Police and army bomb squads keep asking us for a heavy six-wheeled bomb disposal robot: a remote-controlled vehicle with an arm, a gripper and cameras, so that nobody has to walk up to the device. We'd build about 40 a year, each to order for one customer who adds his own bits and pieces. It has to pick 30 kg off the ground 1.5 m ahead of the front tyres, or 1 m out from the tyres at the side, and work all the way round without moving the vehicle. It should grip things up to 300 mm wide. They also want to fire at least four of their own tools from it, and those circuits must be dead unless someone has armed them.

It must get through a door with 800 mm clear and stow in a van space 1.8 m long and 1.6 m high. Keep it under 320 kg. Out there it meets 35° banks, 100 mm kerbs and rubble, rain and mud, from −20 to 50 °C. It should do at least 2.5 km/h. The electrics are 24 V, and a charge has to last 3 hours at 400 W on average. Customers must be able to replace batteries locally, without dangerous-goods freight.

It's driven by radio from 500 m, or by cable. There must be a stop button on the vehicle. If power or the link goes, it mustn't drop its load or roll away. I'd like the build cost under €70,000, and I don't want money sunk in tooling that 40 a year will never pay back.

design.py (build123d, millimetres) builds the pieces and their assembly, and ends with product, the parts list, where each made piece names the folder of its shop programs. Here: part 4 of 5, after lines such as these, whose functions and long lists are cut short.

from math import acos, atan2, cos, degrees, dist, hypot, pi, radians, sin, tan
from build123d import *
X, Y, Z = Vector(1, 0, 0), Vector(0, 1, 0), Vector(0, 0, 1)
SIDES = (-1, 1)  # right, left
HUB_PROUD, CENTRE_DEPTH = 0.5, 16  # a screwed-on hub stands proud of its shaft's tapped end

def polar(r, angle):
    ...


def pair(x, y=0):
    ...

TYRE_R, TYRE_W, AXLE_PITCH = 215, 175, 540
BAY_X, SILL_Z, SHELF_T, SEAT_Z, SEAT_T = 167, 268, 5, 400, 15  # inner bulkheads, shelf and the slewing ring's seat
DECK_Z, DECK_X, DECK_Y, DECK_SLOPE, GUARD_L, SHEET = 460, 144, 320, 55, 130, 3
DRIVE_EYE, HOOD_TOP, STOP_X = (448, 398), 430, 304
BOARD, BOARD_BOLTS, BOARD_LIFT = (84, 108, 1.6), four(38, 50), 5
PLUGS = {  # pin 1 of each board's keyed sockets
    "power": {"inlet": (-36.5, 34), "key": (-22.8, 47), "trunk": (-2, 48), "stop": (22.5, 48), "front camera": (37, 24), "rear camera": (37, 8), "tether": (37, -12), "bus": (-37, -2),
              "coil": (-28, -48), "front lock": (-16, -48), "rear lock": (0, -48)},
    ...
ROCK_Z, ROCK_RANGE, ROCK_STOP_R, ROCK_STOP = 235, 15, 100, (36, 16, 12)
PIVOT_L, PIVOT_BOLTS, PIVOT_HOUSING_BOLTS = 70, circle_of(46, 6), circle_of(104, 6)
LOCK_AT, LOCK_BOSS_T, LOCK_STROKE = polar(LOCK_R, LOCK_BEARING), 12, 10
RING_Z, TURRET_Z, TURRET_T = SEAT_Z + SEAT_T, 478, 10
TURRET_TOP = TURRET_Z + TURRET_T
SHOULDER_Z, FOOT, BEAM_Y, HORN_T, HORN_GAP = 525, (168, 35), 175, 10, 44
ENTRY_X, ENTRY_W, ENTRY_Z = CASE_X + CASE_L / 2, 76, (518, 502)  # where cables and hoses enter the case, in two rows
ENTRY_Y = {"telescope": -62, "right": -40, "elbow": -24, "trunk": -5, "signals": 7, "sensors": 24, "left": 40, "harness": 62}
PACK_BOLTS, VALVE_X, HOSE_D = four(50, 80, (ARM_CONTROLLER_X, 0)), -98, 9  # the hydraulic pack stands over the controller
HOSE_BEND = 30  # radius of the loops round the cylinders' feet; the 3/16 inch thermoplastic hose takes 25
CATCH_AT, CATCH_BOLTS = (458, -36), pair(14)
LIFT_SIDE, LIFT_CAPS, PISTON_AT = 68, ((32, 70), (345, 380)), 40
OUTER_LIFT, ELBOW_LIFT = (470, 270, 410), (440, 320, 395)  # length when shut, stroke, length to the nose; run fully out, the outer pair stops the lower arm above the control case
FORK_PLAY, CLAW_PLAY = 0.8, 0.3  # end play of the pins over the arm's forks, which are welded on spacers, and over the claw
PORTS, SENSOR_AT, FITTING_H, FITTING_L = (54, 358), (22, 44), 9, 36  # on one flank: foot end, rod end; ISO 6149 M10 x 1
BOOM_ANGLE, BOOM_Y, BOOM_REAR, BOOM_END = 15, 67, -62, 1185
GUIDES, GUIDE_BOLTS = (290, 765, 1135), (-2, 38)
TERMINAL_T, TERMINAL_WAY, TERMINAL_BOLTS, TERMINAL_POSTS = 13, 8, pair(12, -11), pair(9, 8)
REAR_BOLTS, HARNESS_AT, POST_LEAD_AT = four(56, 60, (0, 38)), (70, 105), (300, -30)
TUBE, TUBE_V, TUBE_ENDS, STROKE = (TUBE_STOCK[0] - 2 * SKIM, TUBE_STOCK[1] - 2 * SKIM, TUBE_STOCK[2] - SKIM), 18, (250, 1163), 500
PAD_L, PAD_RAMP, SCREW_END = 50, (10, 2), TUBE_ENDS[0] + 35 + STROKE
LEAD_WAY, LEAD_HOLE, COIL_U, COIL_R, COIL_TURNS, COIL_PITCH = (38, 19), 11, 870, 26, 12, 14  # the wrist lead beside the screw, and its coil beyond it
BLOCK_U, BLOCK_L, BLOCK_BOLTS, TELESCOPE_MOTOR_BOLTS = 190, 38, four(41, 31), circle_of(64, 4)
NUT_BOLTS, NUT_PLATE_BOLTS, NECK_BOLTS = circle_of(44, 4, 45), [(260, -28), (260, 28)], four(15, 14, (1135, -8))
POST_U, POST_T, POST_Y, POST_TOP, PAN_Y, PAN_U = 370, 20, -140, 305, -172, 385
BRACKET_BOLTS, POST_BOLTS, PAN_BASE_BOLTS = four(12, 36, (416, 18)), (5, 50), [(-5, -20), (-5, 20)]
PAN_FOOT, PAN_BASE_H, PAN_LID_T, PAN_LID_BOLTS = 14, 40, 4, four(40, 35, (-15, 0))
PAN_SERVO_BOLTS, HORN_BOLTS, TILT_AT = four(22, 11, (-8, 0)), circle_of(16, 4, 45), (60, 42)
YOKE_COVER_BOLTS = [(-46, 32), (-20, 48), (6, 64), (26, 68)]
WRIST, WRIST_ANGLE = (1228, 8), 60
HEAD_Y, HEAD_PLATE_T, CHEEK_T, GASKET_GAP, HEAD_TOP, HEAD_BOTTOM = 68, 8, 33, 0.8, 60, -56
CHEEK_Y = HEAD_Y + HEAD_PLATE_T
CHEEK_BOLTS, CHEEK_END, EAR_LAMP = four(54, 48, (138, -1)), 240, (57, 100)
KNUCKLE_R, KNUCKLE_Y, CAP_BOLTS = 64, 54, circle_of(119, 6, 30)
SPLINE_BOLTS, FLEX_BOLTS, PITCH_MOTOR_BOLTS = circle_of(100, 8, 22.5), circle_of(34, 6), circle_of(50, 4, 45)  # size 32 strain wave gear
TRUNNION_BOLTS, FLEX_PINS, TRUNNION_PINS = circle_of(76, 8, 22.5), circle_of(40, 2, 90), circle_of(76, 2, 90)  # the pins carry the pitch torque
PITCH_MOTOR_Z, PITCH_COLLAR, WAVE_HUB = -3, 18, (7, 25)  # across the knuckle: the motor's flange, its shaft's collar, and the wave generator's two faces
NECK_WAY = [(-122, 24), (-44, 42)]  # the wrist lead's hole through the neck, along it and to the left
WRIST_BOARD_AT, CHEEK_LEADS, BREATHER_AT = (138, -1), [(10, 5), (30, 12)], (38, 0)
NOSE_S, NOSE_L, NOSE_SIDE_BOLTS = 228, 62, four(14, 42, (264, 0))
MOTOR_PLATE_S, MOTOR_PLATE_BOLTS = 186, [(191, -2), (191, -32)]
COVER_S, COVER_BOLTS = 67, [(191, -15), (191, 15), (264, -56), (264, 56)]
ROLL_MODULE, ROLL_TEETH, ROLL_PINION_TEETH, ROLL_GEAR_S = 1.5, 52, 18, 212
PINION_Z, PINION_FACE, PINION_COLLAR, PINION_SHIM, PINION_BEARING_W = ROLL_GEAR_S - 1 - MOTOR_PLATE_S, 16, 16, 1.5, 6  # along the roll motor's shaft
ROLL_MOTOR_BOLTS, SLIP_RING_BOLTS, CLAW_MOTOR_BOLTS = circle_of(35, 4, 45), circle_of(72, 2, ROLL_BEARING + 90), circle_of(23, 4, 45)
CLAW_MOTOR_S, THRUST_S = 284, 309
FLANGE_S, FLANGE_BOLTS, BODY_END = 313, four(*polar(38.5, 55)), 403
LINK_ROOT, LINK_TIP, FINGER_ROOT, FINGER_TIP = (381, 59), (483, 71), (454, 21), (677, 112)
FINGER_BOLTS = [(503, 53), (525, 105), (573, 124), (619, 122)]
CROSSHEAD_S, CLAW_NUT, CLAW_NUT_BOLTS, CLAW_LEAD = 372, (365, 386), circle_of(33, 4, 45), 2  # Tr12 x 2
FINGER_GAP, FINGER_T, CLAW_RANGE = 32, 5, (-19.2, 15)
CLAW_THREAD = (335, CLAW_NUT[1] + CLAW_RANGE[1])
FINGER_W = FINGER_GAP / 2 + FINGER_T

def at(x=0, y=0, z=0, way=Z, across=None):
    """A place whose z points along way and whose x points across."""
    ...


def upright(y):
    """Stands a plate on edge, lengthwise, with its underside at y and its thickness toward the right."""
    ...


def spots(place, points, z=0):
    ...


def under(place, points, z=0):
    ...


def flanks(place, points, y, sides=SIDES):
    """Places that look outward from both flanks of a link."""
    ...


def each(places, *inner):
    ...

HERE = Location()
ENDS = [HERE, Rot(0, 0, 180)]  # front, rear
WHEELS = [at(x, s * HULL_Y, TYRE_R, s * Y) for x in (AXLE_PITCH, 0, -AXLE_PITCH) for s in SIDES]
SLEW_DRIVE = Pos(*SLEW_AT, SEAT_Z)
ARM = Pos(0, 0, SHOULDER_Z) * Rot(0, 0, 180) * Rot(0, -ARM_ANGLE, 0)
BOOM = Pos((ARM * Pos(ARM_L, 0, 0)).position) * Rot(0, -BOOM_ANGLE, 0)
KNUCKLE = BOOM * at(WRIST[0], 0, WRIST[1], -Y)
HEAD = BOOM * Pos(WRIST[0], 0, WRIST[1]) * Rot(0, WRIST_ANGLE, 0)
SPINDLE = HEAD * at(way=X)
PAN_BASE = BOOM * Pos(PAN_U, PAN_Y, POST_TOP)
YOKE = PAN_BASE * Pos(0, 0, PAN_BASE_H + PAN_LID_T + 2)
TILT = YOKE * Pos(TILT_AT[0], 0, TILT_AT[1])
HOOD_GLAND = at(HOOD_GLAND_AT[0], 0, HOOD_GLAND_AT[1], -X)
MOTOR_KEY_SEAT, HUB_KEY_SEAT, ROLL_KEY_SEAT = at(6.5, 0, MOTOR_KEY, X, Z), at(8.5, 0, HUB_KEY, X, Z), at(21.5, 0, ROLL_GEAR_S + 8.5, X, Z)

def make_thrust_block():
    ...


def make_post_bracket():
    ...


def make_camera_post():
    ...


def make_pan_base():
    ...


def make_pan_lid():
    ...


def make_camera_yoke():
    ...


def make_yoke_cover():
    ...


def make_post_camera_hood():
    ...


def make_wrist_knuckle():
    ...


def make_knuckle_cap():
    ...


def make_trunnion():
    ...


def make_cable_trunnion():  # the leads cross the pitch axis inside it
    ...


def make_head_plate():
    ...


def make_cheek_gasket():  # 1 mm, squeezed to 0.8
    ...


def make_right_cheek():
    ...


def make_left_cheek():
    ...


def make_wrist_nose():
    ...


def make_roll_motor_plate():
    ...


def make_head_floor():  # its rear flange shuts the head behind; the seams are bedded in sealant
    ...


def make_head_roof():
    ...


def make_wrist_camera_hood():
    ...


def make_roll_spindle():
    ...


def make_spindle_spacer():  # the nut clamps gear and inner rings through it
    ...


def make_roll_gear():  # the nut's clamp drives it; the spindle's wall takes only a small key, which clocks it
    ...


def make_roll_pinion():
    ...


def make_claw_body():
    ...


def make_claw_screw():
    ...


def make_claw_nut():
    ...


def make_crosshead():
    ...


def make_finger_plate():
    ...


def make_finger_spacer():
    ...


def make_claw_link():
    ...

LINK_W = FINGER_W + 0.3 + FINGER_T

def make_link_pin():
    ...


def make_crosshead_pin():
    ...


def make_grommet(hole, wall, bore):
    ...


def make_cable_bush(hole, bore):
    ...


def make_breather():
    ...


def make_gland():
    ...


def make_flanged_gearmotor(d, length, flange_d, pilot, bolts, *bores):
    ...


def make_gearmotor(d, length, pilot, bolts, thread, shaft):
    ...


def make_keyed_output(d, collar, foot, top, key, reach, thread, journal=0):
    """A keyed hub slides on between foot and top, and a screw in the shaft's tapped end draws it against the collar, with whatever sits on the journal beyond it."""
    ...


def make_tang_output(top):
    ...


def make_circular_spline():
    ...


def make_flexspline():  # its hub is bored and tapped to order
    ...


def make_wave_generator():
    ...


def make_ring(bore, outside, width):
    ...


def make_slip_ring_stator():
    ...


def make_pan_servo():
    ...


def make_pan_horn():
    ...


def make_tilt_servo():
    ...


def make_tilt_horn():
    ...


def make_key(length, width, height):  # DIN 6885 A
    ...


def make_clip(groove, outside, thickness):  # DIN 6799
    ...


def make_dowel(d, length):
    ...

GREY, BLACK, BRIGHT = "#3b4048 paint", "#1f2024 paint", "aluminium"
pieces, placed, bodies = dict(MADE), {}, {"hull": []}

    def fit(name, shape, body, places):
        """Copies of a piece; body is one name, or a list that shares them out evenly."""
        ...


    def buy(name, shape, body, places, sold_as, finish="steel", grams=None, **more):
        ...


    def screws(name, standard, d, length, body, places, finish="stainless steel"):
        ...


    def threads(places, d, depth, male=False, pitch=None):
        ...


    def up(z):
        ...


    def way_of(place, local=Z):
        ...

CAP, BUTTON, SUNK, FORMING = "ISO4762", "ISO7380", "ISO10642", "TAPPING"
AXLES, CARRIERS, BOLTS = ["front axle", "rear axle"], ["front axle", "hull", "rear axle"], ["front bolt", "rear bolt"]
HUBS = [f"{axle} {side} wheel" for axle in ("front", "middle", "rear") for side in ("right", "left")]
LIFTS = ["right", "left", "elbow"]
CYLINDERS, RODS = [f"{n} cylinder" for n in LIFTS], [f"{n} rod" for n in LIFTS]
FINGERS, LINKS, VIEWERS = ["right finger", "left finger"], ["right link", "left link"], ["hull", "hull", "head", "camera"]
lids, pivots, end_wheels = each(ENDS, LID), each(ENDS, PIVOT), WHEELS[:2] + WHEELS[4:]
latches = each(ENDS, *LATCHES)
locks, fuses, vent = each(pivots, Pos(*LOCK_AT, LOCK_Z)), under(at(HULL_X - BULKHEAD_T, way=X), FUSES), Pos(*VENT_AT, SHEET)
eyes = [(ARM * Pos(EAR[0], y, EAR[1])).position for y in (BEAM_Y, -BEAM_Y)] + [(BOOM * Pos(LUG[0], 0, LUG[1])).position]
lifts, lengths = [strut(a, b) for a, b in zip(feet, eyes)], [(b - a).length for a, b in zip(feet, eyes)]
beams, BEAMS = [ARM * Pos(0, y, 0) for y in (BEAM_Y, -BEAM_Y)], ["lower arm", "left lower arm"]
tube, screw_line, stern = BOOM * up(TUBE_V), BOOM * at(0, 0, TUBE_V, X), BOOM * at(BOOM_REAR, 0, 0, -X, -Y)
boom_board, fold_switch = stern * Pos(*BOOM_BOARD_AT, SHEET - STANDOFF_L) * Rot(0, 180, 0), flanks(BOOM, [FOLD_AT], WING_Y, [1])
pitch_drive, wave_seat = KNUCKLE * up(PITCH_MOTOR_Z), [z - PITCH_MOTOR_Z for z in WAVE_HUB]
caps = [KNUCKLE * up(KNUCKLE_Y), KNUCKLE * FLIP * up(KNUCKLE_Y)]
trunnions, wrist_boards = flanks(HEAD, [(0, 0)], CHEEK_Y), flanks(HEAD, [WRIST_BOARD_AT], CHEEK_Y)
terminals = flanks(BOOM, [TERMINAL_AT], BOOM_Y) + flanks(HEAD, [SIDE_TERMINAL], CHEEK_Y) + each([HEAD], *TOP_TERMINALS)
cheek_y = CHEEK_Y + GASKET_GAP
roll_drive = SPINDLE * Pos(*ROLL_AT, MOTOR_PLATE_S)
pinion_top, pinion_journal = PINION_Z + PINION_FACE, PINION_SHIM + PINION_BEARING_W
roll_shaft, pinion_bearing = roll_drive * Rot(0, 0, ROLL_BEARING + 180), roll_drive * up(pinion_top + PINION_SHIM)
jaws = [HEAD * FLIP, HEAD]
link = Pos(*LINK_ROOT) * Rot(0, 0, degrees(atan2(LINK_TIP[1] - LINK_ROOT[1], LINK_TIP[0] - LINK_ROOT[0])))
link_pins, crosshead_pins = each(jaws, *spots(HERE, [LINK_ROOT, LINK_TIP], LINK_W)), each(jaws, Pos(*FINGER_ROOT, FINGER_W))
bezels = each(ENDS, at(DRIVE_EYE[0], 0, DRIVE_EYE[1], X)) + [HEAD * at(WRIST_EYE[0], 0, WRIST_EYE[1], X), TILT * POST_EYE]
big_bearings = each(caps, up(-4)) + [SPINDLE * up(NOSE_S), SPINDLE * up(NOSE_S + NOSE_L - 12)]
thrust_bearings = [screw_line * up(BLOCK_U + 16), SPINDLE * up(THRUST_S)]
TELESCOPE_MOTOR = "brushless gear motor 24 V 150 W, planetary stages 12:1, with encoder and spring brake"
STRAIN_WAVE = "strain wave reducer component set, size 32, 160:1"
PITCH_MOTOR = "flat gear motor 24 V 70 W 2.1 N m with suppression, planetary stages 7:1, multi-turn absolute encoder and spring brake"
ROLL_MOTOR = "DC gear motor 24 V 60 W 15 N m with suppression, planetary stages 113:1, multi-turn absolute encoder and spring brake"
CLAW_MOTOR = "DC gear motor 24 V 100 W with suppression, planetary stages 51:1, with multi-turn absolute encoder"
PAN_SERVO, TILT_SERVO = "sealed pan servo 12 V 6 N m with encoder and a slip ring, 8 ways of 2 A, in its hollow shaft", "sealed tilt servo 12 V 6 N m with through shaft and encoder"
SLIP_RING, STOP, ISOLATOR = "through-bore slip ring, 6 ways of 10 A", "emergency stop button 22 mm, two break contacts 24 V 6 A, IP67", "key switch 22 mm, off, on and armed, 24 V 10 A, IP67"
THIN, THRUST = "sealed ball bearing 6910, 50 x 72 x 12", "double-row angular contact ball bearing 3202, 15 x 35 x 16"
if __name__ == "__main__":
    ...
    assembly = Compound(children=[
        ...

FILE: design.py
        *buy("Stop washer", make_ring(8.4, 30, 4), "telescope screw", [screw_line * up(SCREW_END)], "heavy washer 8.4 x 30 x 4", grams=20),  # Stop washer
        *screws("Stop screw", CAP, 8, 20, "telescope screw", [screw_line * up(SCREW_END + 4)], "blackened steel"),  # Stop screw
        *fit("Thrust block", make_thrust_block(), "boom", [screw_line * up(BLOCK_U)]),  # Thrust block
        *buy("Cord grip", make_cable_bush(LEAD_HOLE, 8), "boom", [screw_line * Pos(*LEAD_WAY, BLOCK_U + BLOCK_L - 8)], "push-in cord grip grommet 11 for an 8 mm cable", "black rubber", 1, material="rubber EPDM"),  # Cord grip
        *buy("Lead bush", make_cable_bush(LEAD_HOLE, 9), "inner boom", [screw_line * Pos(*LEAD_WAY, TUBE_ENDS[0] + 12)], "push-in grommet 11, bore 9", "black rubber", 1, material="rubber EPDM"),  # Lead bush
        *screws("Thrust block screw", CAP, 6, 20, "boom", under(screw_line, BLOCK_BOLTS, BLOCK_U - 8)),  # Thrust block screw
        *buy("Thrust bearing outer", make_ring(24.1, 35, 16), ["boom", "claw"], thrust_bearings, THRUST, grams=42),  # Thrust bearing outer
        *buy("Thrust bearing inner", make_ring(15, 24, 16), ["telescope screw", "claw screw"], thrust_bearings, THRUST, grams=24),  # Thrust bearing inner
        *buy("Telescope motor", make_flanged_gearmotor(52, 160, 76, (34.96, 15.85), TELESCOPE_MOTOR_BOLTS, (28, 16), (10.1, 31)), "boom", [screw_line * up(BLOCK_U)], TELESCOPE_MOTOR, BLACK, 1650),  # Telescope motor
        *buy("Telescope motor output", make_tang_output(10.5), "telescope screw", [screw_line * up(BLOCK_U)], TELESCOPE_MOTOR, grams=15),  # Telescope motor output
        *screws("Telescope motor screw", CAP, 5, 16, "boom", under(screw_line, TELESCOPE_MOTOR_BOLTS, BLOCK_U - 6)),  # Telescope motor screw

        *fit("Post bracket", make_post_bracket(), "boom", [BOOM * upright(-BOOM_Y)]),  # Post bracket
        *screws("Bracket screw", BUTTON, 5, 16, "boom", flanks(BOOM, BRACKET_BOLTS, BOOM_Y + 8, [-1])),  # Bracket screw
        *fit("Camera post", make_camera_post(), "boom", [BOOM * at(POST_U, way=X)]),  # Camera post
        *screws("Post screw", BUTTON, 6, 50, "boom", flanks(BOOM, [(POST_U + POST_T / 2, v) for v in POST_BOLTS], 40 - POST_Y, [-1])),  # Post screw
        *fit("Pan base", make_pan_base(), "boom", [PAN_BASE]),  # Pan base
        *screws("Pan base screw", BUTTON, 6, 30, "boom", spots(PAN_BASE, PAN_BASE_BOLTS, 5)),  # Pan base screw
        *fit("Pan lid", make_pan_lid(), "boom", [PAN_BASE * up(PAN_BASE_H)]),  # Pan lid
        *screws("Pan lid screw", SUNK, 4, 12, "boom", spots(PAN_BASE, PAN_SERVO_BOLTS + PAN_LID_BOLTS, PAN_BASE_H + PAN_LID_T)),  # Pan lid screw
        *buy("Pan servo", make_pan_servo(), "boom", [PAN_BASE * up(PAN_BASE_H)], PAN_SERVO, BLACK, 130, threads=threads(spots(HERE, PAN_SERVO_BOLTS), 4, 10)),  # Pan servo
        *buy("Pan servo horn", make_pan_horn(), "yoke", [PAN_BASE * up(PAN_BASE_H)], PAN_SERVO, BRIGHT, 12, threads=threads(spots(HERE, HORN_BOLTS, PAN_LID_T + 2), 3, 5)),  # Pan servo horn
        *fit("Camera yoke", make_camera_yoke(), "yoke", [YOKE]),  # Camera yoke
        *screws("Yoke screw", BUTTON, 3, 10, "yoke", spots(YOKE, HORN_BOLTS, 6) + flanks(TILT, HORN_BOLTS, 40)),  # Yoke screw
        *fit("Yoke cover", make_yoke_cover(), "yoke", [YOKE]),  # Yoke cover
        *screws("Yoke cover screw", FORMING, 4.2, 16, "yoke", flanks(YOKE, YOKE_COVER_BOLTS, 40)),  # Yoke cover screw
        *buy("Tilt servo", make_tilt_servo(), "camera", [TILT], TILT_SERVO, BLACK, 210, threads=threads(spots(at(22, 0, 0, X), pair(24)), 4, 10)),  # Tilt servo
        *buy("Tilt servo horn", make_tilt_horn(), "yoke", [TILT * at(way=Y)], TILT_SERVO, BRIGHT, 25, threads=threads(spots(HERE, HORN_BOLTS, 34) + under(HERE, HORN_BOLTS, -34), 3, 4.8)),  # Tilt servo horn
        *fit("Post camera hood", make_post_camera_hood(), "camera", [TILT]),  # Post camera hood
        *screws("Post hood screw", BUTTON, 4, 16, "camera", spots(bezels[3], pair(24), -18)),  # Post hood screw

        *fit("Wrist knuckle", make_wrist_knuckle(), "inner boom", [KNUCKLE]),  # Wrist knuckle
        *screws("Neck screw", BUTTON, 8, 16, "inner boom", spots(tube, NECK_BOLTS, TUBE[1] / 2) + under(tube, NECK_BOLTS, -TUBE[1] / 2)),  # Neck screw
        *buy("Pitch motor", make_gearmotor(76, 37, 30, PITCH_MOTOR_BOLTS, 4, PITCH_COLLAR), "inner boom", [pitch_drive], PITCH_MOTOR, BLACK, 640, threads=threads(spots(HERE, PITCH_MOTOR_BOLTS), 4, 9)),  # Pitch motor
        *buy("Pitch motor output", make_keyed_output(14, PITCH_COLLAR, *wave_seat, 5, 9, 5), "wave generator", [pitch_drive], PITCH_MOTOR, grams=70, threads=threads([up(wave_seat[1] - HUB_PROUD)], 5, CENTRE_DEPTH)),  # Pitch motor output
        *screws("Pitch motor screw", BUTTON, 4, 12, "inner boom", spots(KNUCKLE, PITCH_MOTOR_BOLTS, 2)),  # Pitch motor screw
        *buy("Circular spline", make_circular_spline(), "inner boom", [KNUCKLE], STRAIN_WAVE, grams=500),  # Circular spline
        *buy("Flexspline", make_flexspline(), "head", [HEAD * at(way=-Y)], STRAIN_WAVE, grams=190, threads=threads(spots(HERE, FLEX_BOLTS, 48), 8, 13)),  # Flexspline
        *buy("Wave generator", make_wave_generator(), "wave generator", [KNUCKLE], STRAIN_WAVE, grams=260),  # Wave generator
        *buy("Generator washer", make_ring(5.5, 18, 2), "wave generator", [KNUCKLE * up(WAVE_HUB[1])], "large washer ISO 7094 for M5", "zinc steel", 4),  # Generator washer
        *screws("Generator screw", BUTTON, 5, 16, "wave generator", [KNUCKLE * up(WAVE_HUB[1] + 2)]),  # Generator screw
        *screws("Spline screw", CAP, 5, 30, "inner boom", spots(KNUCKLE, SPLINE_BOLTS, 22), "blackened steel"),  # Spline screw
        *fit("Knuckle cap", make_knuckle_cap(), "inner boom", caps),  # Knuckle cap
        *screws("Knuckle cap screw", SUNK, 4, 16, "inner boom", each(caps, *spots(HERE, CAP_BOLTS, 8))),  # Knuckle cap screw
        *buy("Wrist bearing outer", make_ring(60.1, 72, 12), ["inner boom", "head"], big_bearings, THIN, grams=80),  # Wrist bearing outer
        *buy("Wrist bearing inner", make_ring(50, 60, 12), ["head", "claw"], big_bearings, THIN, grams=55),  # Wrist bearing inner
        *fit("Trunnion", make_trunnion(), "head", trunnions[:1]),  # Trunnion
        *fit("Cable trunnion", make_cable_trunnion(), "head", trunnions[1:]),  # Cable trunnion
        *buy("Centring dowel", make_dowel(16, 45), "head", [trunnions[0] * up(-40)], "ISO2338 16x45"),  # Centring dowel
        *buy("Flexspline pin", make_ring(3.6, 6.05, 45), "head", spots(trunnions[0], FLEX_PINS, -38), "spring pin ISO 8752 6 x 45", "blackened steel", 6),  # Flexspline pin
        *buy("Trunnion pin", make_ring(3.6, 6.05, 14), "head", spots(trunnions[0], TRUNNION_PINS, -7), "spring pin ISO 8752 6 x 14", "blackened steel", 2),  # Trunnion pin
        *screws("Trunnion screw", CAP, 5, 14, "head", each(trunnions, *spots(HERE, TRUNNION_BOLTS, 7)), "blackened steel"),  # Trunnion screw
        *screws("Flexspline screw", CAP, 8, 45, "head", spots(trunnions[0], FLEX_BOLTS, 7), "blackened steel"),  # Flexspline screw
        *fit("Head plate", make_head_plate(), "head", [HEAD * upright(y) for y in (-HEAD_Y, CHEEK_Y)]),  # Head plate
        *fit("Right cheek", make_right_cheek(), "head", [HEAD * upright(-cheek_y)]),  # Right cheek
        *fit("Left cheek", make_left_cheek(), "head", [HEAD * at(y=cheek_y, way=Y)]),  # Left cheek
        *fit("Cheek gasket", make_cheek_gasket(), "head", [HEAD * upright(y) for y in (1 - cheek_y, cheek_y)]),  # Cheek gasket
        *buy("Breather", make_breather(), "head", flanks(HEAD, [BREATHER_AT], cheek_y + CHEEK_T), "snap-in membrane breather grommet 9, IP67", "black rubber", 0.6, material="rubber EPDM"),  # Breather
        *buy("Cheek grommet", make_grommet(5, 5, 3.1), "head", [HEAD * at(CHEEK_END, s * (cheek_y + y), v, -X) for s in SIDES for v, y in CHEEK_LEADS], "grommet 5 for a 3 mm cable", "black rubber", 0.3, material="rubber EPDM"),  # Cheek grommet
        *screws("Cheek screw", BUTTON, 5, 40, "head", flanks(HEAD, CHEEK_BOLTS, cheek_y + CHEEK_T)),  # Cheek screw
        *fit("Wrist nose", make_wrist_nose(), "head", [SPINDLE * up(NOSE_S)]),  # Wrist nose
        *screws("Wrist nose screw", BUTTON, 6, 20, "head", flanks(HEAD, NOSE_SIDE_BOLTS, CHEEK_Y), "blackened steel"),  # Wrist nose screw
        *fit("Roll motor plate", make_roll_motor_plate(), "head", [SPINDLE * up(MOTOR_PLATE_S)]),  # Roll motor plate
        *screws("Motor plate screw", BUTTON, 5, 16, "head", flanks(HEAD, MOTOR_PLATE_BOLTS, CHEEK_Y)),  # Motor plate screw
        *fit("Head roof", make_head_roof(), "head", [HEAD * up(HEAD_TOP)]),  # Head roof
        *fit("Head floor", make_head_floor(), "head", [HEAD * up(HEAD_BOTTOM - SHEET)]),  # Head floor
        *screws("Head cover screw", BUTTON, 4, 10, "head", spots(HEAD, COVER_BOLTS, HEAD_TOP + SHEET) + under(HEAD, COVER_BOLTS, HEAD_BOTTOM - SHEET)),  # Head cover screw
        *fit("Wrist camera hood", make_wrist_camera_hood(), "head", [HEAD]),  # Wrist camera hood
        *buy("Hood gland", make_gland(), "head", [HEAD * HOOD_GLAND], "nickel-plated cable gland 12 for a 6 mm cable", "chrome", 14),  # Hood gland
        *buy("Roll motor", make_gearmotor(42, 112, 25, ROLL_MOTOR_BOLTS, 4, PINION_COLLAR), "head", [roll_drive], ROLL_MOTOR, BLACK, 780, threads=threads(spots(HERE, ROLL_MOTOR_BOLTS), 4, 9)),  # Roll motor
        *buy("Roll motor output", make_keyed_output(12, PINION_COLLAR, PINION_Z, pinion_top, 4, 7.5, 4, pinion_journal), "roll pinion", [roll_shaft], ROLL_MOTOR, grams=80, threads=threads([up(pinion_top + pinion_journal - HUB_PROUD)], 4, CENTRE_DEPTH)),  # Roll motor output
        *screws("Roll motor screw", BUTTON, 4, 16, "head", spots(roll_drive, ROLL_MOTOR_BOLTS, 10)),  # Roll motor screw
        *fit("Roll pinion", make_roll_pinion(), "roll pinion", [roll_shaft * up(PINION_Z)]),  # Roll pinion
        *buy("Pinion shim", make_ring(12.1, 16, PINION_SHIM), "roll pinion", [roll_shaft * up(pinion_top)], "shim washer 12 x 16 x 1.5", grams=1),  # Pinion shim
        *buy("Pinion bearing outer", make_ring(16.4, 24, 6), "head", [pinion_bearing], "BEARING 6901"),  # Pinion bearing outer
        *buy("Pinion bearing inner", make_ring(12, 15.8, 6), "roll pinion", [pinion_bearing], "BEARING 6901"),  # Pinion bearing inner
        *buy("Roll washer", make_ring(4.3, 15, 1.5), "roll pinion", [pinion_bearing * up(PINION_BEARING_W)], "large washer 4.3 x 15 x 1.5", "zinc steel", 2),  # Roll washer
        *screws("Roll pinion screw", BUTTON, 4, 12, "roll pinion", [pinion_bearing * up(PINION_BEARING_W + 1.5)]),  # Roll pinion screw
        *fit("Spindle spacer", make_spindle_spacer(), "claw", [SPINDLE * up(NOSE_S + 12)]),  # Spindle spacer
        *fit("Roll gear", make_roll_gear(), "claw", [SPINDLE * up(ROLL_GEAR_S)]),  # Roll gear
        *fit("Roll spindle", make_roll_spindle(), "claw", [SPINDLE]),  # Roll spindle
        *buy("Roll key", make_key(14, 6, 6), "claw", [SPINDLE * ROLL_KEY_SEAT], "parallel key DIN 6885 A 6 x 6 x 14", grams=4),  # Roll key
        *buy("Spindle nut", make_ring(50, 70, 11), "claw", [SPINDLE * up(ROLL_GEAR_S - 11)], "self-locking shaft nut KM10, M50 x 1.5", grams=140, threads=threads([up(11)], 50, 11, pitch=1.5)),  # Spindle nut
        *buy("Spindle seal", make_ring(56, 72, 8), "head", [SPINDLE * up(NOSE_S + NOSE_L + 3)], "shaft lip seal 56 x 72 x 8", "black rubber", 22, material="rubber NBR"),  # Spindle seal
        *buy("Slip ring stator", make_slip_ring_stator(), "head", [SPINDLE * up(MOTOR_PLATE_S)], SLIP_RING, "black plastic", 50),  # Slip ring stator
        *buy("Slip ring rotor", make_ring(33.95, 44, 23), "claw", [SPINDLE * up(MOTOR_PLATE_S - 24)], SLIP_RING, "black plastic", 30),  # Slip ring rotor
        *screws("Slip ring screw", BUTTON, 4, 10, "head", under(SPINDLE, SLIP_RING_BOLTS, MOTOR_PLATE_S - 3)),  # Slip ring screw

        *buy("Claw motor", make_gearmotor(36, 124, 16, CLAW_MOTOR_BOLTS, 3, 10), "claw", [SPINDLE * up(CLAW_MOTOR_S)], CLAW_MOTOR, BLACK, 620, threads=threads(spots(HERE, CLAW_MOTOR_BOLTS), 3, 9)),  # Claw motor
        *buy("Claw motor output", make_tang_output(18.5), "claw screw", [SPINDLE * up(CLAW_MOTOR_S)], CLAW_MOTOR, grams=20),  # Claw motor output
        *screws("Claw motor screw", BUTTON, 3, 12, "claw", spots(SPINDLE, CLAW_MOTOR_BOLTS, CLAW_MOTOR_S + 5)),  # Claw motor screw
        *fit("Claw screw", make_claw_screw(), "claw screw", [SPINDLE]),  # Claw screw
        *buy("Claw stop washer", make_ring(5.3, 15, 2), "claw screw", [SPINDLE * up(CLAW_THREAD[1])], "heavy washer DIN 7349 for M5", grams=2),  # Claw stop washer
        *screws("Claw stop screw", CAP, 5, 12, "claw screw", [SPINDLE * up(CLAW_THREAD[1] + 2)], "blackened steel"),  # Claw stop screw
        *fit("Claw body", make_claw_body(), "claw", [SPINDLE]),  # Claw body
        *screws("Claw flange screw", CAP, 6, 16, "claw", spots(SPINDLE, FLANGE_BOLTS, FLANGE_S + 8), "blackened steel"),  # Claw flange screw
        *fit("Crosshead", make_crosshead(), "crosshead", [SPINDLE]),  # Crosshead
        *fit("Claw nut", make_claw_nut(), "crosshead", [SPINDLE]),  # Claw nut
        *screws("Claw nut screw", SUNK, 4, 16, "crosshead", under(SPINDLE, CLAW_NUT_BOLTS, CLAW_NUT[0])),  # Claw nut screw
        *fit("Finger plate", make_finger_plate(), FINGERS, each(jaws, up(-FINGER_W), up(FINGER_GAP / 2))),  # Finger plate
        *fit("Finger spacer", make_finger_spacer(), FINGERS, each(jaws, *spots(HERE, FINGER_BOLTS, -FINGER_GAP / 2))),  # Finger spacer
        *screws("Finger screw", BUTTON, 5, 12, FINGERS, each(jaws, *under(HERE, FINGER_BOLTS, -FINGER_W), *spots(HERE, FINGER_BOLTS, FINGER_W))),  # Finger screw
        *fit("Claw link", make_claw_link(), LINKS, each(jaws, link * up(-LINK_W), link * up(LINK_W - FINGER_T))),  # Claw link
        *fit("Link pin", make_link_pin(), LINKS, link_pins),  # Link pin
        *fit("Crosshead pin", make_crosshead_pin(), "crosshead", crosshead_pins),  # Crosshead pin
        *buy("Claw clip", make_clip(8, 16, 1), LINKS + ["crosshead"], each(each(link_pins, up(-2 * LINK_W)) + each(crosshead_pins, up(-2 * FINGER_W)), up(-CLAW_PLAY - 1.02)), "DIN6799 8"),  # Claw clip
    ])

    # ------------------------------------------------------------ joins

    def copies(name, share=0, of=1):
        count = len(placed[name]) // of
        return [f"{name}-{k + 1}" for k in range(share * count, (share + 1) * count)]

    def join(how, first, *others):
        """Joins each copy of the more numerous piece to its share of the other."""
        out = []
        for other in others:
            a, b = copies(first), copies(other)
            count = max(len(a), len(b))
            out += [[a[k * len(a) // count], b[k * len(b) // count], how] for k in range(count)]
        return out

    # Welds are TIG, under full argon cover. Screws into metal are set with medium thread lock.
    joins = [
        *join("weld", "Hull floor", "Hull side", "End bulkhead", "Inner bulkhead", "Battery tray"),
        *[[a, b, "weld"] for a in copies("Hull side") for b in copies("End bulkhead") + copies("Inner bulkhead")],
        *join("weld", "Axle box side", "Axle box back", "Axle box top", "Axle box floor", "Nose frame", "Lashing loop"),
        *join("weld", "Axle box back", "Axle box top", "Axle box floor"),
        *join("weld", "Nose frame", "Axle box top", "Axle box floor", "Lashing loop"),
        *[[a, b, "weld"] for a, b in zip(copies("Rock stop"), sorted(2 * copies("Axle box back") + 4 * copies("End bulkhead")))],
        *join("weld", "End bulkhead", "Lock boss"), *join("weld", "Boom roof", "Roof doubler"), *join("weld", "Boom side", "Side doubler"),
        *join("weld", "Turret plate", "Shoulder horn", "Foot lug"),
        *join("weld", "Boom side", "Boom floor", "Boom roof", "Boom bulkhead", "Boom rear frame", "Wing taper", "Wing back", "Elbow boss", "Lug block"),
        *[[f"{plate}-1", other, "weld"] for k, plate in enumerate(["Wing plate", "Left wing plate"], 1) for other in ("Boom floor-1", "Boom roof-1", f"Wing taper-{k}", f"Wing back-{k}", f"Elbow boss-{k}")],
        *join("weld", "Boom floor", "Lug block", "Boom bulkhead", "Wing taper", "Wing back"),
        *join("glue", "Battery bar", "Battery pad"), *join("glue", "Bay lid", "Lid strip"), *join("glue", "Boom side", "Grease plug"),  # the plugs sit in a soft sealant and can be prised out
        *join("glue", "Wrist camera hood", "Hood gland"), *[[a, b, "glue"] for a, b in zip(["Right cheek-1", "Left cheek-1"], copies("Cheek gasket"))],
        *join("press", "Pivot housing", "Pivot bush"), *join("press", "Pivot retainer", "Pivot grommet"),
        *join("press", "Hub housing", "Wheel bearing outer", "Wheel seal"), *join("press", "Stub axle", "Wheel bearing inner"),
        *join("press", "Rim", "Tyre", "Tyre valve"),  # air holds the beads on their seats, and the valve snaps in
        *join("press", "Arm core", "Arm bush"), *[[f"Shoulder horn-{a}", b, "press"] for a, b in zip((1, 4), copies("Shoulder dowel"))],
        *[[a, b, "press"] for a, b in zip(copies("Wrist bearing outer"), copies("Knuckle cap") + 2 * copies("Wrist nose"))],
        *[[a, b, "glue"] for a, b in zip(copies("Wrist bearing inner"), ["Trunnion-1", "Cable trunnion-1"])],  # the trunnions slide in by hand, with 0.03 of play for removable retaining compound
        *[[a, "Roll spindle-1", "press"] for a in copies("Wrist bearing inner", 1, 2)],
        *join("press", "Trunnion", "Centring dowel", "Flexspline pin", "Trunnion pin"), *join("glue", "Wrist nose", "Pinion bearing outer"), *join("press", "Boom rear cover", "Standoff"),
        *[[a, b, "press"] for a, b in zip(copies("Thrust bearing inner"), ["Telescope screw-1", "Claw screw-1"])],
        *join("press", "Slewing ring outer", "Turret seal"),  # the V-ring holds by its own stretch of 8%
        *join("press", "Turret slip ring rotor", "Turret grommet"), *join("glue", "Turret plate", "Turret grommet"),
        *join("press", "Thrust block", "Cord grip"), *join("press", "Nut plate", "Lead bush"),
        *join("press", "Wrist nose", "Spindle seal"), *join("press", "Claw motor", "Slip ring rotor"),
    ]

    # ------------------------------------------------------------ joints

    def joint(name, on, moves, place, axis=Z, kind="hinge", **more):
        return {"name": name, "type": kind, "on": on, "moves": moves, "at": list(place.position), "axis": list(way_of(place, axis)), **more}

    def loop(a, b, place, axis):
        return {"between": [a, b], "at": list(place.position), "axis": list(way_of(place, axis))}

    strokes = [[shut - length, shut + stroke - length] for length, (shut, stroke, _) in zip(lengths, [OUTER_LIFT, OUTER_LIFT, ELBOW_LIFT])]

    joints = [
        *[joint(f"{axle} lock", "hull", bolt, place, kind="slide", range=[0, LOCK_STROKE]) for axle, bolt, place in zip(AXLES, BOLTS, locks)],
        *[joint(f"{axle} rock", "hull", axle, place * up(PIVOT_L / 2), range=[-ROCK_RANGE, ROCK_RANGE], holds_by="load", after={f"{axle} lock": LOCK_STROKE}) for axle, place in zip(AXLES, pivots)],  # unbolted, the ground rocks them
        *[joint(hub, CARRIERS[k // 2], hub, Pos((WHEELS[k] * up(55)).position), Y) for k, hub in enumerate(HUBS)],
        joint("turret", "hull", "turret", up(RING_Z + 30)),
        joint("slew pinion", "hull", "slew pinion", SLEW_DRIVE),
        joint("shoulder", "turret", BEAMS[0], beams[0], -Y, range=[0, 102]),
        joint("left shoulder", "turret", BEAMS[1], beams[1], -Y),
        joint("elbow pin", BEAMS[0], "boom", BOOM * Pos(0, -BEAM_Y, 0), -Y),
        *[joint(f"{name} foot", "turret", body, place, Y) for name, body, place in zip(LIFTS, CYLINDERS, lifts)],
        *[joint(name, CYLINDERS[k], RODS[k], lifts[k] * up(LIFT_CAPS[1][1]), kind="slide", range=strokes[k]) for k, name in enumerate(["right stroke", "left stroke"])],
        # The cylinder's own end stop holds the boom off the dead centre; under 33 degrees between lower arm and boom the fold sensor slows the valves to a creep
        joint("elbow", CYLINDERS[2], RODS[2], lifts[2] * up(LIFT_CAPS[1][1]), kind="slide", range=strokes[2]),
        joint("telescope", "boom", "inner boom", screw_line * up(GUIDES[1]), kind="slide", range=[0, STROKE]),
        joint("telescope screw", "boom", "telescope screw", thrust_bearings[0] * up(8)),
        joint("wrist pitch", "inner boom", "head", KNUCKLE, range=[-32, 120]),
        joint("wave generator", "inner boom", "wave generator", KNUCKLE),
        joint("wrist roll", "head", "claw", SPINDLE * up(NOSE_S + NOSE_L / 2)),
        joint("roll pinion", "head", "roll pinion", roll_drive),
        joint("grip", "claw", "crosshead", SPINDLE * up(BODY_END - 15), kind="slide", range=list(CLAW_RANGE)),
        joint("claw screw", "claw", "claw screw", thrust_bearings[1] * up(8)),
        *[joint(name, "crosshead", name, jaw * Pos(*FINGER_ROOT)) for name, jaw in zip(FINGERS, jaws)],
        *[joint(name, "claw", name, jaw * Pos(*LINK_ROOT)) for name, jaw in zip(LINKS, jaws)],
        joint("camera pan", "boom", "yoke", YOKE, range=[-170, 170]),
        joint("camera tilt", "yoke", "camera", TILT, -Y, range=[-30, 42]),
    ]
    loops = [
        loop(BEAMS[1], "boom", BOOM * Pos(0, BEAM_Y, 0), Y),
        *[loop(rod, body, Pos(eye), Y) for rod, body, eye in zip(RODS, BEAMS + ["boom"], eyes)],
        *[loop(a, b, jaw * Pos(*LINK_TIP), Z) for a, b, jaw in zip(LINKS, FINGERS, jaws)],
    ]

    # ------------------------------------------------------------ order of assembly

    def put(names, way=None, travel=60, share=(0, 1), own=Z):
        """Steps that bring pieces in, one kind after the other, from way or else along each copy's own axis. "A + B" are the parts of one unit."""
        steps = []
        for unit in names.split(", "):
            by_way = {}
            for parts in zip(*[copies(name, *share) for name in unit.split(" + ")]):
                name, _, number = parts[0].rpartition("-")
                key = tuple(round(v, 6) for v in way or way_of(placed[name][int(number) - 1], own))
                by_way.setdefault(key, []).extend(parts)
            steps += [{"put": parts, "from": list(key), "travel": travel} for key, parts in by_way.items()]
        return steps

    def module(name, way, travel, *steps):
        return [{"group": name, "steps": [s for run in steps for s in run]}, {"put": ["@" + name], "from": list(way), "travel": travel}]

    def camera_front(k):
        one = (k, 4)
        return module(f"camera {k + 1}", way_of(bezels[k]), 60, put("Bezel, Camera, Camera nut", share=one), put("Lamp", travel=30, share=(k, 5))) + put("Bezel screw", share=one)

    def terminal(k):
        return module(f"terminal {k + 1}", way_of(terminals[k]), 30, put("Terminal plate, Binding post, Ring lug, Post nut", travel=30, share=(k, 6)))

    def cylinder(k):
        unit = put("Lift actuator + Lift actuator rod", share=(k, 2)) if k < 2 else put("Elbow actuator + Elbow actuator rod, Rod guard, Guard screw")
        return module(CYLINDERS[k], way_of(lifts[k], X), 90, unit, put("Hose fitting", share=(k, 3))) + put("Foot pin", travel=75, share=(k, 3))

    def battery(k):
        """It passes under the turret's overhang by way of the bay's outer end."""
        lift = {"put": copies("Battery", k, 2), "path": [[0, 0, 8], list(way_of(ENDS[k], 10 * X)), [0, 0, 117], list(way_of(ENDS[k], (40, 67)[k] * X)), [0, 0, 220]]}
        group, _ = module(f"battery bar {k + 1}", Z, 80, put("Battery bar", share=(k, 2)), put("Battery pad", -Z, share=(k, 2)))
        return [lift, group, {"put": ["@" + group["group"]], "path": [[0, 0, 70], list(way_of(ENDS[k], 60 * X))]}]

    def axle_box(k):
        ahead, one = way_of(ENDS[k], X), (k, 2)
        return [*module(f"pivot {k + 1}", ahead, 90, put("Pivot housing, Pivot bush", share=one)), *[{"put": [screw], "path": [list(-70 * ahead), [0, 0, 260]]} for screw in copies("Pivot housing screw", *one)],
                *module(AXLES[k], ahead, 100, put("Axle box back, Axle box side, Axle box floor, Axle box top, Nose frame", ahead, 170, one), put("Lashing loop", ahead, 90, one),
                        put("Rock stop", share=(k, 6)), put("Pivot tube", share=one), put("Pivot tube screw", travel=190, share=one)),
                *put("Axle lock + Axle lock bolt, Pivot retainer, Retainer screw, Pivot grommet, Nose cover, Nose cover screw", share=one)]

    def wheel_drive(k):
        one, bearing = (k, 6), "Wheel bearing outer + Wheel bearing inner"
        return module(f"{HUBS[k]} drive", way_of(WHEELS[k]), 190, put("Hub housing", share=one), put(bearing, share=(2 * k, 12), own=-Z), put("Stub axle", travel=160, share=one, own=-Z),
                      put("Bearing spacer", travel=120, share=one), put(bearing, travel=80, share=(2 * k + 1, 12)), put("Seal sleeve, Wheel seal, Motor key, Hub key", share=one),
                      put("Wheel motor + Wheel motor output", share=one, own=-Z), put("Wheel motor screw", travel=170, share=one))

    def wheel(k):
        one = (k, 6)
        return module(HUBS[k], way_of(WHEELS[k]), 160, put("Rim", share=one), put("Tyre valve", travel=20, share=one), put("Tyre", travel=190, share=one))

    def beam(k):
        one = (k, 2)
        return module(BEAMS[k], way_of(ARM, X), 130, put("Arm core, Arm bush", share=one), put("Arm plate", share=(2 * k, 4)), put("Arm plate", share=(2 * k + 1, 4), own=-Z), put("Arm screw, Stow catch, Catch screw, Cable saddle, Saddle screw", share=one))

    def lid(k):
        one, above = (k, 2), way_of(lids[k])
        switch = ["Emergency stop body + Emergency stop button", "Main switch + Main switch key"][k]
        group, _ = module(f"lid {k + 1}", above, 70, put("Bay lid, Lid strip, Lid handle, Handle screw, Lid socket, Bay vent", share=one), put("Panel nut", share=(k + 2, 4)), put("Thin nut", share=(k, 3)),
                          module(f"hood {k + 1}", above, 40, put("Drive camera hood", share=one), put(switch), put("Panel nut", travel=80, share=(k, 4)), camera_front(k)), put("Hood screw", share=(k, 3)))
        return [group, {"put": ["@" + group["group"]], "path": [list(way_of(lids[k], 6.5 * X)), list(way_of(lids[k], Vector(30, 0, 60)))]}]

    def guides(k):
        """Grease holds each shim to its pad until the screws are in."""
        way_out = list(way_of(BOOM, (BOOM_END + 40 - GUIDES[k]) * X))
        groups = [module(f"guide {n + 1}", Z, 0, put("Guide pad, Guide shim", share=(n, 6), own=-Z))[0] for n in (2 * k, 2 * k + 1)]
        return groups + [{"put": ["@" + group["group"]], "path": [list(-8 * s * Y), way_out]} for group, s in zip(groups, SIDES)] + put("Guide screw", share=(k, 3))

    def finger(k):
        return module(FINGERS[k], way_of(jaws[k], Y), 70, put("Finger plate", share=(2 * k, 4)), put("Finger spacer", share=(k, 2)), put("Finger screw", share=(2 * k, 4)), put("Finger plate, Finger screw", share=(2 * k + 1, 4)))

    def cheek(k):
        name = ["Right cheek", "Left cheek"][k]
        return module(name.lower(), SIDES[k] * Y, 60, put(name), put("Cheek grommet", travel=20, share=(k, 2), own=-Z), put("Breather", travel=20, share=(k, 2)), put("Cheek gasket", -SIDES[k] * Y, share=(k, 2)))

    def board(k):
        return put("Board spacer", share=(k, 3)) + (put("Wrist board", share=(k - 1, 2)) if k else put("Power board")) + put("Board screw", share=(k, 3))

    along, above, forth, crown = way_of(BOOM, X), way_of(BOOM), way_of(HEAD, X), way_of(HEAD)
    THIN_PAIR, THRUST_PAIR = "Wrist bearing outer + Wrist bearing inner", "Thrust bearing outer + Thrust bearing inner"
    order = [
        *put("Hull floor, Battery tray, Inner bulkhead, End bulkhead", Z), *put("Hull side"), *put("Rock stop", share=(1, 3), own=-Z), *put("Rock stop", share=(2, 3), own=-Z), *put("Lock boss"),
        *axle_box(0), *axle_box(1), *put("Hub spacer"),
        *[step for k in range(6) for step in wheel_drive(k)],
        *put("Wheel shield, Long housing screw, Housing screw, Wheel hub, Hub cap, Hub screw", travel=140),
        *put("Charge fuse, Main fuse"), *put("Shelf, Shelf screw, Contactor, Turret breaker, Inclinometer", travel=220), *[step for k in range(5) for step in put("Switchgear screw", travel=220, share=(k, 7))],
        *[step for k in range(2) for step in put("Motor controller, Controller screw", travel=220, share=(k, 3))], *board(0),
        *module("slew drive", Z, 160, put("Ring seat"), put("Slew motor + Slew motor output", -Z), put("Slew motor screw, Slew pinion, Pinion washer, Pinion screw")),
        *put("Ring seat screw, Slewing ring inner + Slewing ring outer, Inner race screw, Turret slip ring stator + Turret slip ring rotor, Turret slip ring screw, Deck post", travel=90),
        *module("deck", Z, 170, put("Deck, Deck apron, Apron screw, Apron nut")), *put("Turret seal, Deck screw"),
        *module("turret", Z, 60, put("Turret plate, Shoulder horn, Foot lug, Control case end", Z), put("Case foot screw")),
        *put("Turret screw", travel=190), *put("Motor controller, Controller screw", travel=190, share=(2, 3)), *put("Wrist breaker, Junction block", travel=190),
        *[step for k in (5, 6) for step in put("Switchgear screw", travel=190, share=(k, 7))],
        *put("Pack post, Power pack, Pack screw, Turret grommet, Entry grommet, Control case cover", Z, 190), *put("Case cover screw", travel=30),
        *battery(0), *battery(1), *put("Battery bar screw"),
        *lid(0), *lid(1), *[{"put": [latch], "path": [list(way_of(place, 6 * Y)), list(way_of(place, 40 * Z))]} for latch, place in zip(copies("Toggle latch"), latches)], *put("Latch screw"),
        *beam(0), *beam(1), *put("Shoulder dowel, Shoulder pin", travel=80), *put("Shoulder washer, Shoulder screw", travel=30),
        *cylinder(2),
        *module("boom", above, 160,
                put("Boom floor, Boom bulkhead, Boom rear frame", above, 220),
                *[module(f"boom side {k + 1}", above, 220, put("Boom side", share=(k, 2)), put("Side doubler", -s * Y, share=(k, 2))) for k, s in enumerate(SIDES)],
                put("Wing back, Wing taper, Wing plate, Left wing plate", above, 220), put("Elbow boss", travel=110), put("Lug block", -above),
                module("boom roof", above, 60, put("Boom roof, Roof doubler")), put("Grease plug, Drain screw, Fold sensor"), put("Thin nut", share=(2, 3)), put("Grommet", -above), put("Small grommet", share=(0, 2)), put("Terminal grommet"),
                guides(0), put("Limit switch", along, 680), put("Limit switch screw"),
                guides(1), guides(2),
                module("telescope", along, 1180, put("Telescope screw + Telescope nut"), put("Nut plate", travel=580), put("Nut screw, Lead bush, Stop washer, Stop screw"), put("Screw collar", -along),
                       module("thrust block", -along, 60, put("Thrust block, Cord grip")), put(THRUST_PAIR, -along, share=(0, 2)),
                       put("Thrust nut", -along, share=(0, 2)), put("Telescope motor + Telescope motor output, Telescope motor screw", -along, 170), put("Inner boom", along, 580), put("Nut plate screw"),
                       module("pitch drive", along, 90, put("Wrist knuckle"), put("Pitch motor + Pitch motor output", Y, 100),
                              put("Pitch motor screw, Wave generator, Generator washer, Generator screw, Circular spline + Flexspline, Spline screw", travel=80),
                              *[module(f"knuckle cap {k + 1}", way_of(caps[k]), 80, put("Knuckle cap", share=(k, 2)), put(THIN_PAIR, share=(k, 4))) for k in range(2)], put("Knuckle cap screw")),
                       put("Neck screw")),
                put("Thrust block screw", travel=290),
                module("radio", -along, 40, put("Boom rear cover"), put("Standoff", own=-Z), put("Radio, Radio screw, Boom board, Boom board screw")), put("Rear cover screw, Antenna, Antenna screw, Accessory rail, Rail screw, Post bracket, Bracket screw"), put("Antenna nut", travel=20),
                terminal(0), terminal(1), put("Terminal screw", share=(0, 2))),
        *put("Elbow shaft", travel=420), *put("Elbow cap, Elbow screw, Elbow set screw"),
        *cylinder(0), *cylinder(1),
        *put("Ear pin", travel=75), *put("Lug pin", travel=150), *put("Pin clip", travel=25, own=-X),
        *module("head", forth, 190, put("Wrist nose"), put(THIN_PAIR, forth, 60, (3, 4)), put("Spindle seal"),
                module("spindle", forth, 160, put("Roll spindle"), put("Claw motor + Claw motor output", -forth, 120), put("Claw motor screw")),  # a tube from behind backs the inner ring as the spindle is pressed in
                put("Spindle spacer", -forth, 130), put(THIN_PAIR, -forth, 100, (2, 4)), put("Roll key"), put("Roll gear, Spindle nut", -forth, 90),
                put("Head plate", -Y, share=(0, 2)), put("Wrist nose screw", share=(0, 2)),
                module("roll drive", -forth, 90, put("Roll motor plate"), put("Roll motor + Roll motor output", -forth), put("Roll motor screw, Roll pinion, Pinion shim, Pinion bearing outer + Pinion bearing inner, Roll washer, Roll pinion screw")), put("Motor plate screw", share=(0, 2)),
                put("Slip ring stator + Slip ring rotor, Slip ring screw", -forth), put("Head plate", Y, share=(1, 2)), put("Wrist nose screw, Motor plate screw", share=(1, 2)),
                module("wrist camera", crown, 70, put("Head roof, Wrist camera hood, Hood gland"), put("Hood screw", share=(2, 3)), put("Small grommet", -crown, share=(1, 2))), put("Head floor", -crown, 130), put("Head cover screw"), camera_front(2),
                *[terminal(k) for k in range(2, 6)], put("Terminal screw", share=(1, 2)), put("Top terminal screw")),
        *module("trunnion", -Y, 60, put("Trunnion, Centring dowel")), *put("Cable trunnion, Trunnion screw, Trunnion pin, Flexspline pin, Flexspline screw"), *board(1), *board(2), *cheek(0), *cheek(1), *put("Cheek screw"), *put("Lamp", share=(4, 5)),
        *module("claw", forth, 50, put("Claw body"),
                module("claw screw", -forth, 120, put("Claw screw"), put(THRUST_PAIR, travel=120, share=(1, 2)), put("Thrust nut", forth, 120, (1, 2))), module("crosshead", forth, 60, put("Crosshead"), put("Claw nut", -forth), put("Claw nut screw")),
                put("Claw stop washer, Claw stop screw", travel=90)),
        *put("Claw flange screw", travel=160), *finger(0), *finger(1), *put("Crosshead pin"),
        *[step for k in range(4) for step in put("Claw link", share=(k, 4), own=Z if k % 2 else -Z)], *put("Link pin", travel=70), *put("Claw clip", travel=12, own=-X),
        *put("Camera post", -Y), *put("Post screw, Pan base, Pan base screw"),
        *module("pan drive", above, 50, put("Pan lid"), put("Pan servo + Pan servo horn", -above), put("Pan lid screw", share=(0, 2))), *put("Pan lid screw", share=(1, 2)),
        *put("Camera yoke"), *put("Yoke screw", travel=90, share=(0, 3)), *put("Tilt servo + Tilt servo horn"), *put("Yoke screw", share=(1, 3)), *put("Yoke screw", share=(2, 3)),
        *put("Yoke cover, Yoke cover screw"), *put("Post camera hood, Post hood screw", along), *camera_front(3),
        *[step for k in range(6) for step in wheel(k)], *put("Wheel screw", travel=100),
    ]

    # ------------------------------------------------------------ cables and hoses
    # Drive rail: 24 V from the two batteries in series, through the 200 A fuse and the contactor, to controllers 1 and 2 (50 A a channel).
    #   A 60 A breaker guards the slip ring and the trunk to controller 3; a 20 A breaker there guards harness and wrist lead (2.5 mm2; 17 A with all three wrist bridges at their limit).
    # Logic rail: 24 V 3 A ahead of the contactor, through the 20 A fuse (also the charger's), the power board's 8 A fuse and the key switch; each branch has a resettable fuse.
    # 12 V is made where it is used: power board 8 of 24 W, boom board 12 of 24 W and 24 W more from the drive rail for the servos, each wrist board 5 of 12 W.
    # Stop: the button breaks the contactor's coil, the axle locks and the arming relay; the power board drops them too if the link is lost. All motors, valves and brakes hang on the drive rail.
    # Controllers 1 and 2: right and left wheel motors with brakes and encoders; 2 also the slew motor. Controller 3: pump and telescope motor. The pack's driver: valves, stroke and pressure transducers.
    # Power board: contactor, axle locks, drive cameras and lamps, tether. Boom board: radio, video switch, camera head, limit switches, fold sensor.
    # Wrist boards: left, pitch; right, roll, claw and wrist camera; each with its brake, absolute encoders and cheek lamp.
    # One RS-485 line runs from the inclinometer to the right wrist board, and only these two terminate it.
    # Tool terminals: each pair lies shorted and isolated on a relay of its own, whose coil and firing capacitor are fed only with the key at "armed" and the arming relay pulled in.
    # But for the battery and contactor links, a lead has several cores; those for other sockets run on from its first plug as tails

    def lead(d, *runs, finish="black rubber"):
        """A cable through runs of (body, place, point, direction, point, direction, ...)."""
        return {"d": d, "finish": finish, "through": [[body, list((place * Pos(*point)).position), list(way_of(place, Vector(way).normalized()))]
                                                       for body, place, *stations in runs for point, way in zip(stations[::2], stations[1::2])]}

    hull, turret, boom, head = ("hull", HERE), ("turret", HERE), ("boom", BOOM), ("head", HEAD)
    POWER, STERN = ("hull", placed["Power board"][0], PLUGS["power"]), ("boom", boom_board, PLUGS["boom"])
    CHEEKS = RIGHT, LEFT = [("head", place, PLUGS["wrist"]) for place in placed["Wrist board"]]
    MOUTH, RED = BOARD[2] + 8, "red rubber"

    def out_of(on, name, way=Z):
        return *on[:2], (*on[2][name], MOUTH), way

    def into(on, name):
        return out_of(on, name, -Z)

    def tail(on, first, second):
        a, b = Vector(*on[2][first], MOUTH + 9), Vector(*on[2][second], MOUTH + 9)
        way = (b - a).normalized()
        return lead(3, out_of(on, first), (*on[:2], a + 9 * way, way, b - 9 * way, way), into(on, second))

    def from_case(name, row=0):
        y, z = ENTRY_Y[name], ENTRY_Z[row]
        return *turret, (VALVE_X, y, z), X, (ENTRY_X + 8, y, z), X

    def to_axle(k, s):
        return [("hull", ENDS[k], (158, s * 149, ROCK_Z), X, (350, s * 149, ROCK_Z), X, (374, s * 122, ROCK_Z), -s * Y, (362, s * 28, ROCK_Z), -s * Y, (384, s * 5, ROCK_Z), X),
                (AXLES[k], ENDS[k], (474, s * 5, ROCK_Z), X, (511, s * 16, 231), (1, s * 0.4, -0.2))]

    def round_foot(name, row, k, side, off):
        """From the case, in a loop round a cylinder's foot that only slackens as the cylinder swings up."""
        y, end = side * (LIFT_SIDE / 2 + off), PORTS[0] - FITTING_L
        aside, (x, z) = 0.4 * SIDES[ENTRY_Y[name] > 0], polar(HOSE_BEND, -65)
        return [from_case(name, row), (*turret, (-30, ENTRY_Y[name] + 18 * aside, ENTRY_Z[row]), (1, aside, 0)),
                (CYLINDERS[k], lifts[k], (x - HOSE_BEND, y, end + z), (-z, 0, x), (0, y, end), Z)]

    def hose(k, row):
        """The upper row's hoses feed the rod ends, and pass beside the foot end's fitting."""
        side, z = (1, -1, -1)[k], PORTS[1] - FITTING_L
        y = side * (LIFT_SIDE / 2 + FITTING_H)
        barrel = [(CYLINDERS[k], lifts[k], (-18, y + 3 * side, z / 2), Z, (0, y, z), Z)] * (1 - row)
        return lead(HOSE_D, *round_foot(LIFTS[k], row, k, side, FITTING_H + 15 * (1 - row)), *barrel, finish="stainless steel" if (k, row) == (2, 0) else "black rubber")

    def up_the_arm(k):
        """With a slack loop under the elbow."""
        s, (u, v) = SIDES[k], CATCH_AT
        return [(*turret, (-5, s * 105, 530), s * Y), (BEAMS[k], ARM, (70, -s * 136, 8), X, (330, -s * 144, 0), X, (u - 30, -s * 145, v + 12), X, (u + 30, -s * 145, v + 12), X),
                (*boom, (50, s * 105, -112), -s * Y, (45, s * 12, -100), Z, (62, s * 65, -80), s * Y, (HARNESS_AT[0], s * HARNESS_AT[1], -45), Z, (HARNESS_AT[0], s * HARNESS_AT[1], -15), Z, (104, s * 66, 42), -s * Y)]

    coil = [("boom" if k < 2 * COIL_TURNS else "inner boom", tube, (COIL_U + k * COIL_PITCH / 4, *polar(COIL_R, 90 * (k + 1))), (0.1, *polar(1, 90 * (k + 2)))) for k in range(4 * COIL_TURNS - 1)]
    neck = [Vector(WRIST[0] + u, y, WRIST[1]) for u, y in NECK_WAY]
    lug = TERMINAL_WAY - 2
    cables = [
        lead(12, (*hull, (204, 93, 332), Y, (212, 132, 330), (0.4, 1, 0), (240, 150, 322), X, (352, 149, 318), X, (426, 108, 303), -Y, (426, 72, 303), -Y), finish=RED),  # battery to main fuse
        lead(12, (*hull, (412, 32, 303), -X, (378, -10, 312), -Y, (378, -112, 318), -Y, (345, -149, 320), -X, (232, -150, 324), -X, (194, -122, 352), (-0.2, 1, 0.4), (168, -92, 356), -X, (122, -100, 324), -X), finish=RED),  # main fuse to contactor
        lead(12, (*hull, (196, -85, 332), -X, (150, -60, 345), (-1, 0.3, 0.5), (95, -60, 362), -X, (-196, -85, 332), -X)),  # series link
        lead(12, (*hull, (-196, 85, 331), (1, 0, 0), (-176, 85, 327), (1, 0, -0.8), (-129, 85, 298), (1, 0, -0.2))),  # return
        lead(12, (*hull, (68, -105, 300), -X, (-21, -105, 300), -X), finish=RED),
        lead(16, (*hull, (-120, -53, 300), Y, (-120, 53, 300), Y)),  # power pair and bus between the controllers
        lead(5, (*hull, (426, 18, 303), -Y, (426, -18, 303), -Y), finish=RED),  # main fuse to charge fuse
        lead(4, (*hull, (426, -72, 298), -Y, (400, -128, 300), (-1, -0.6, 0), (345, -150, 304), -X, (225, -150, 308), -X, (186, -125, 332), (-0.2, 1, 0), (170, -100, 328), (-1, 0.6, 0), (138, -40, 318), Y, (75, 34, 312), -X), into(POWER, "inlet")),
        lead(5, (*hull, (426, -45, 318), Z, (390, -80, 342), (-1, -0.6, 0.3), (320, -128, 352), -X, (289, -135, 357), -X)),  # charger socket
        lead(7, (*hull, (108, -80, 326), Y, (108, 60, 330), Y, (108, 90, 301), -Z), finish=RED),  # contactor to turret breaker
        lead(12, (*hull, (68, 90, 290), -X, (20, 50, 306), (-0.6, -1, 0.5), (0, -3, 370), Z, (0, -3, SEAT_Z), Z)),  # breaker and return to the slip ring
        lead(4, (*hull, (-21, 130, 285), X, (68, 130, 285), X)),  # inclinometer
        lead(4, out_of(POWER, "coil"), (*hull, (70, -62, 312), (0.6, -1, 0), (80, -80, 312), -Y)),
        lead(4, out_of(POWER, "bus"), (*hull, (25, -30, 312), (-1, -1, 0), (-21, -60, 304), -X)),  # bus, logic and return
        lead(6, out_of(POWER, "trunk"), (*hull, (40, 24, 335), (-1, -0.5, 0.8), (0, 7, SEAT_Z), Z)),  # logic, arming line, bus and video to the slip ring
        lead(5, out_of(POWER, "stop"), (*hull, (165, 14, 352), (1, -0.2, 0.5), (245, 8, 374), X, (284, 8, 372), X, (STOP_X, 4, 404), Z)),
        lead(5, out_of(POWER, "key"), (*hull, (30, 30, 378), -X, (-245, -8, 374), -X, (-284, -8, 372), -X, (-STOP_X, -4, 404), Z)),
        *[lead(5, out_of(POWER, name), (*hull, *way), ("hull", end, (245, -8, 374), X, (280, -10, 370), X, (340, -10, 380), (1, 0, 0.3), (434, 0, DRIVE_EYE[1]), X))
          for end, name, way in zip(ENDS, ["front camera", "rear camera"], [((165, -4, 352), (1, -0.2, 0.5)), ((45, 22, 366), -X, (-40, 22, 368), -X)])],
        lead(5, out_of(POWER, "tether"), (*hull, (15, -24, 388), -X, (-140, 30, 380), (-1, 0.5, 0)), ("hull", ENDS[1], (185, -90, 372), (1, -0.4, 0), (245, -100, 373), X, (277, -124, 362), -Y)),
        *[lead(4, out_of(POWER, name), (*hull, *way), ("hull", end, (158, -150, 227), X, (250, -150, 212), (1, 0, -0.2), (350, -148, 186), X, (368, -120, 178), Y, (382, -LOCK_AT[0] - 12, ROCK_Z + LOCK_AT[1]), Y))
          for end, name, way in zip(ENDS, ["front lock", "rear lock"], [((20, -24, 302), -X, (-28, -20, 274), -Z, (0, -30, 261), X, (80, -90, 250), (1, -1, -0.4)), ((20, -10, 322), -X, (-118, 10, 274), -Z, (-122, 80, 227), Y)])],
        *[lead(3, (body, place, (-46, 4, -2), -Z, (-30, 10, -12), X, (0, 12, -10), X, (30, 10, -12), X, (46, 4, -2), Z)) for body, place in zip(VIEWERS, bezels)],  # lamp to lamp, two cores
        *[lead(3, (body, place, (-10, 0, -10), -X, (-36, 1, -11), -X, (-46, 2, -2), Z)) for body, place in zip(VIEWERS, bezels)],  # camera to lamp, two cores
        lead(7, (*hull, (-21, 76, 294), X, (5, 80, 330), Z)),  # slew motor
        *[lead(7, (*hull, (-66, s * 53, 292), -s * Y, (-66, s * 26, 266), -Z, (-34.5, s * 22, TYRE_R), X)) for s in SIDES],  # middle wheels
        *[lead(7, (*hull, (-84, s * 53, 304), -s * Y, (-55, s * 10, 282), (1, 0, -0.7), (-10, s * 12, 261), X, (70, s * 60, 256), (1, s, -0.2)), *to_axle(0, s)) for s in SIDES],
        *[lead(7, (*hull, (-102, s * 53, 294), -s * Y, (-102, s * 24, 266), -Z, (-106, s * 70, ROCK_Z), s * Y), *to_axle(1, -s)) for s in SIDES],

        lead(12, (*turret, (0, -3, TURRET_TOP + 2), Z, (-34, -3, 524), -X, (ENTRY_X + 6, ENTRY_Y["trunk"], ENTRY_Z[0]), -X, (-145, ENTRY_Y["trunk"], 516), -X)),  # trunk to controller 3
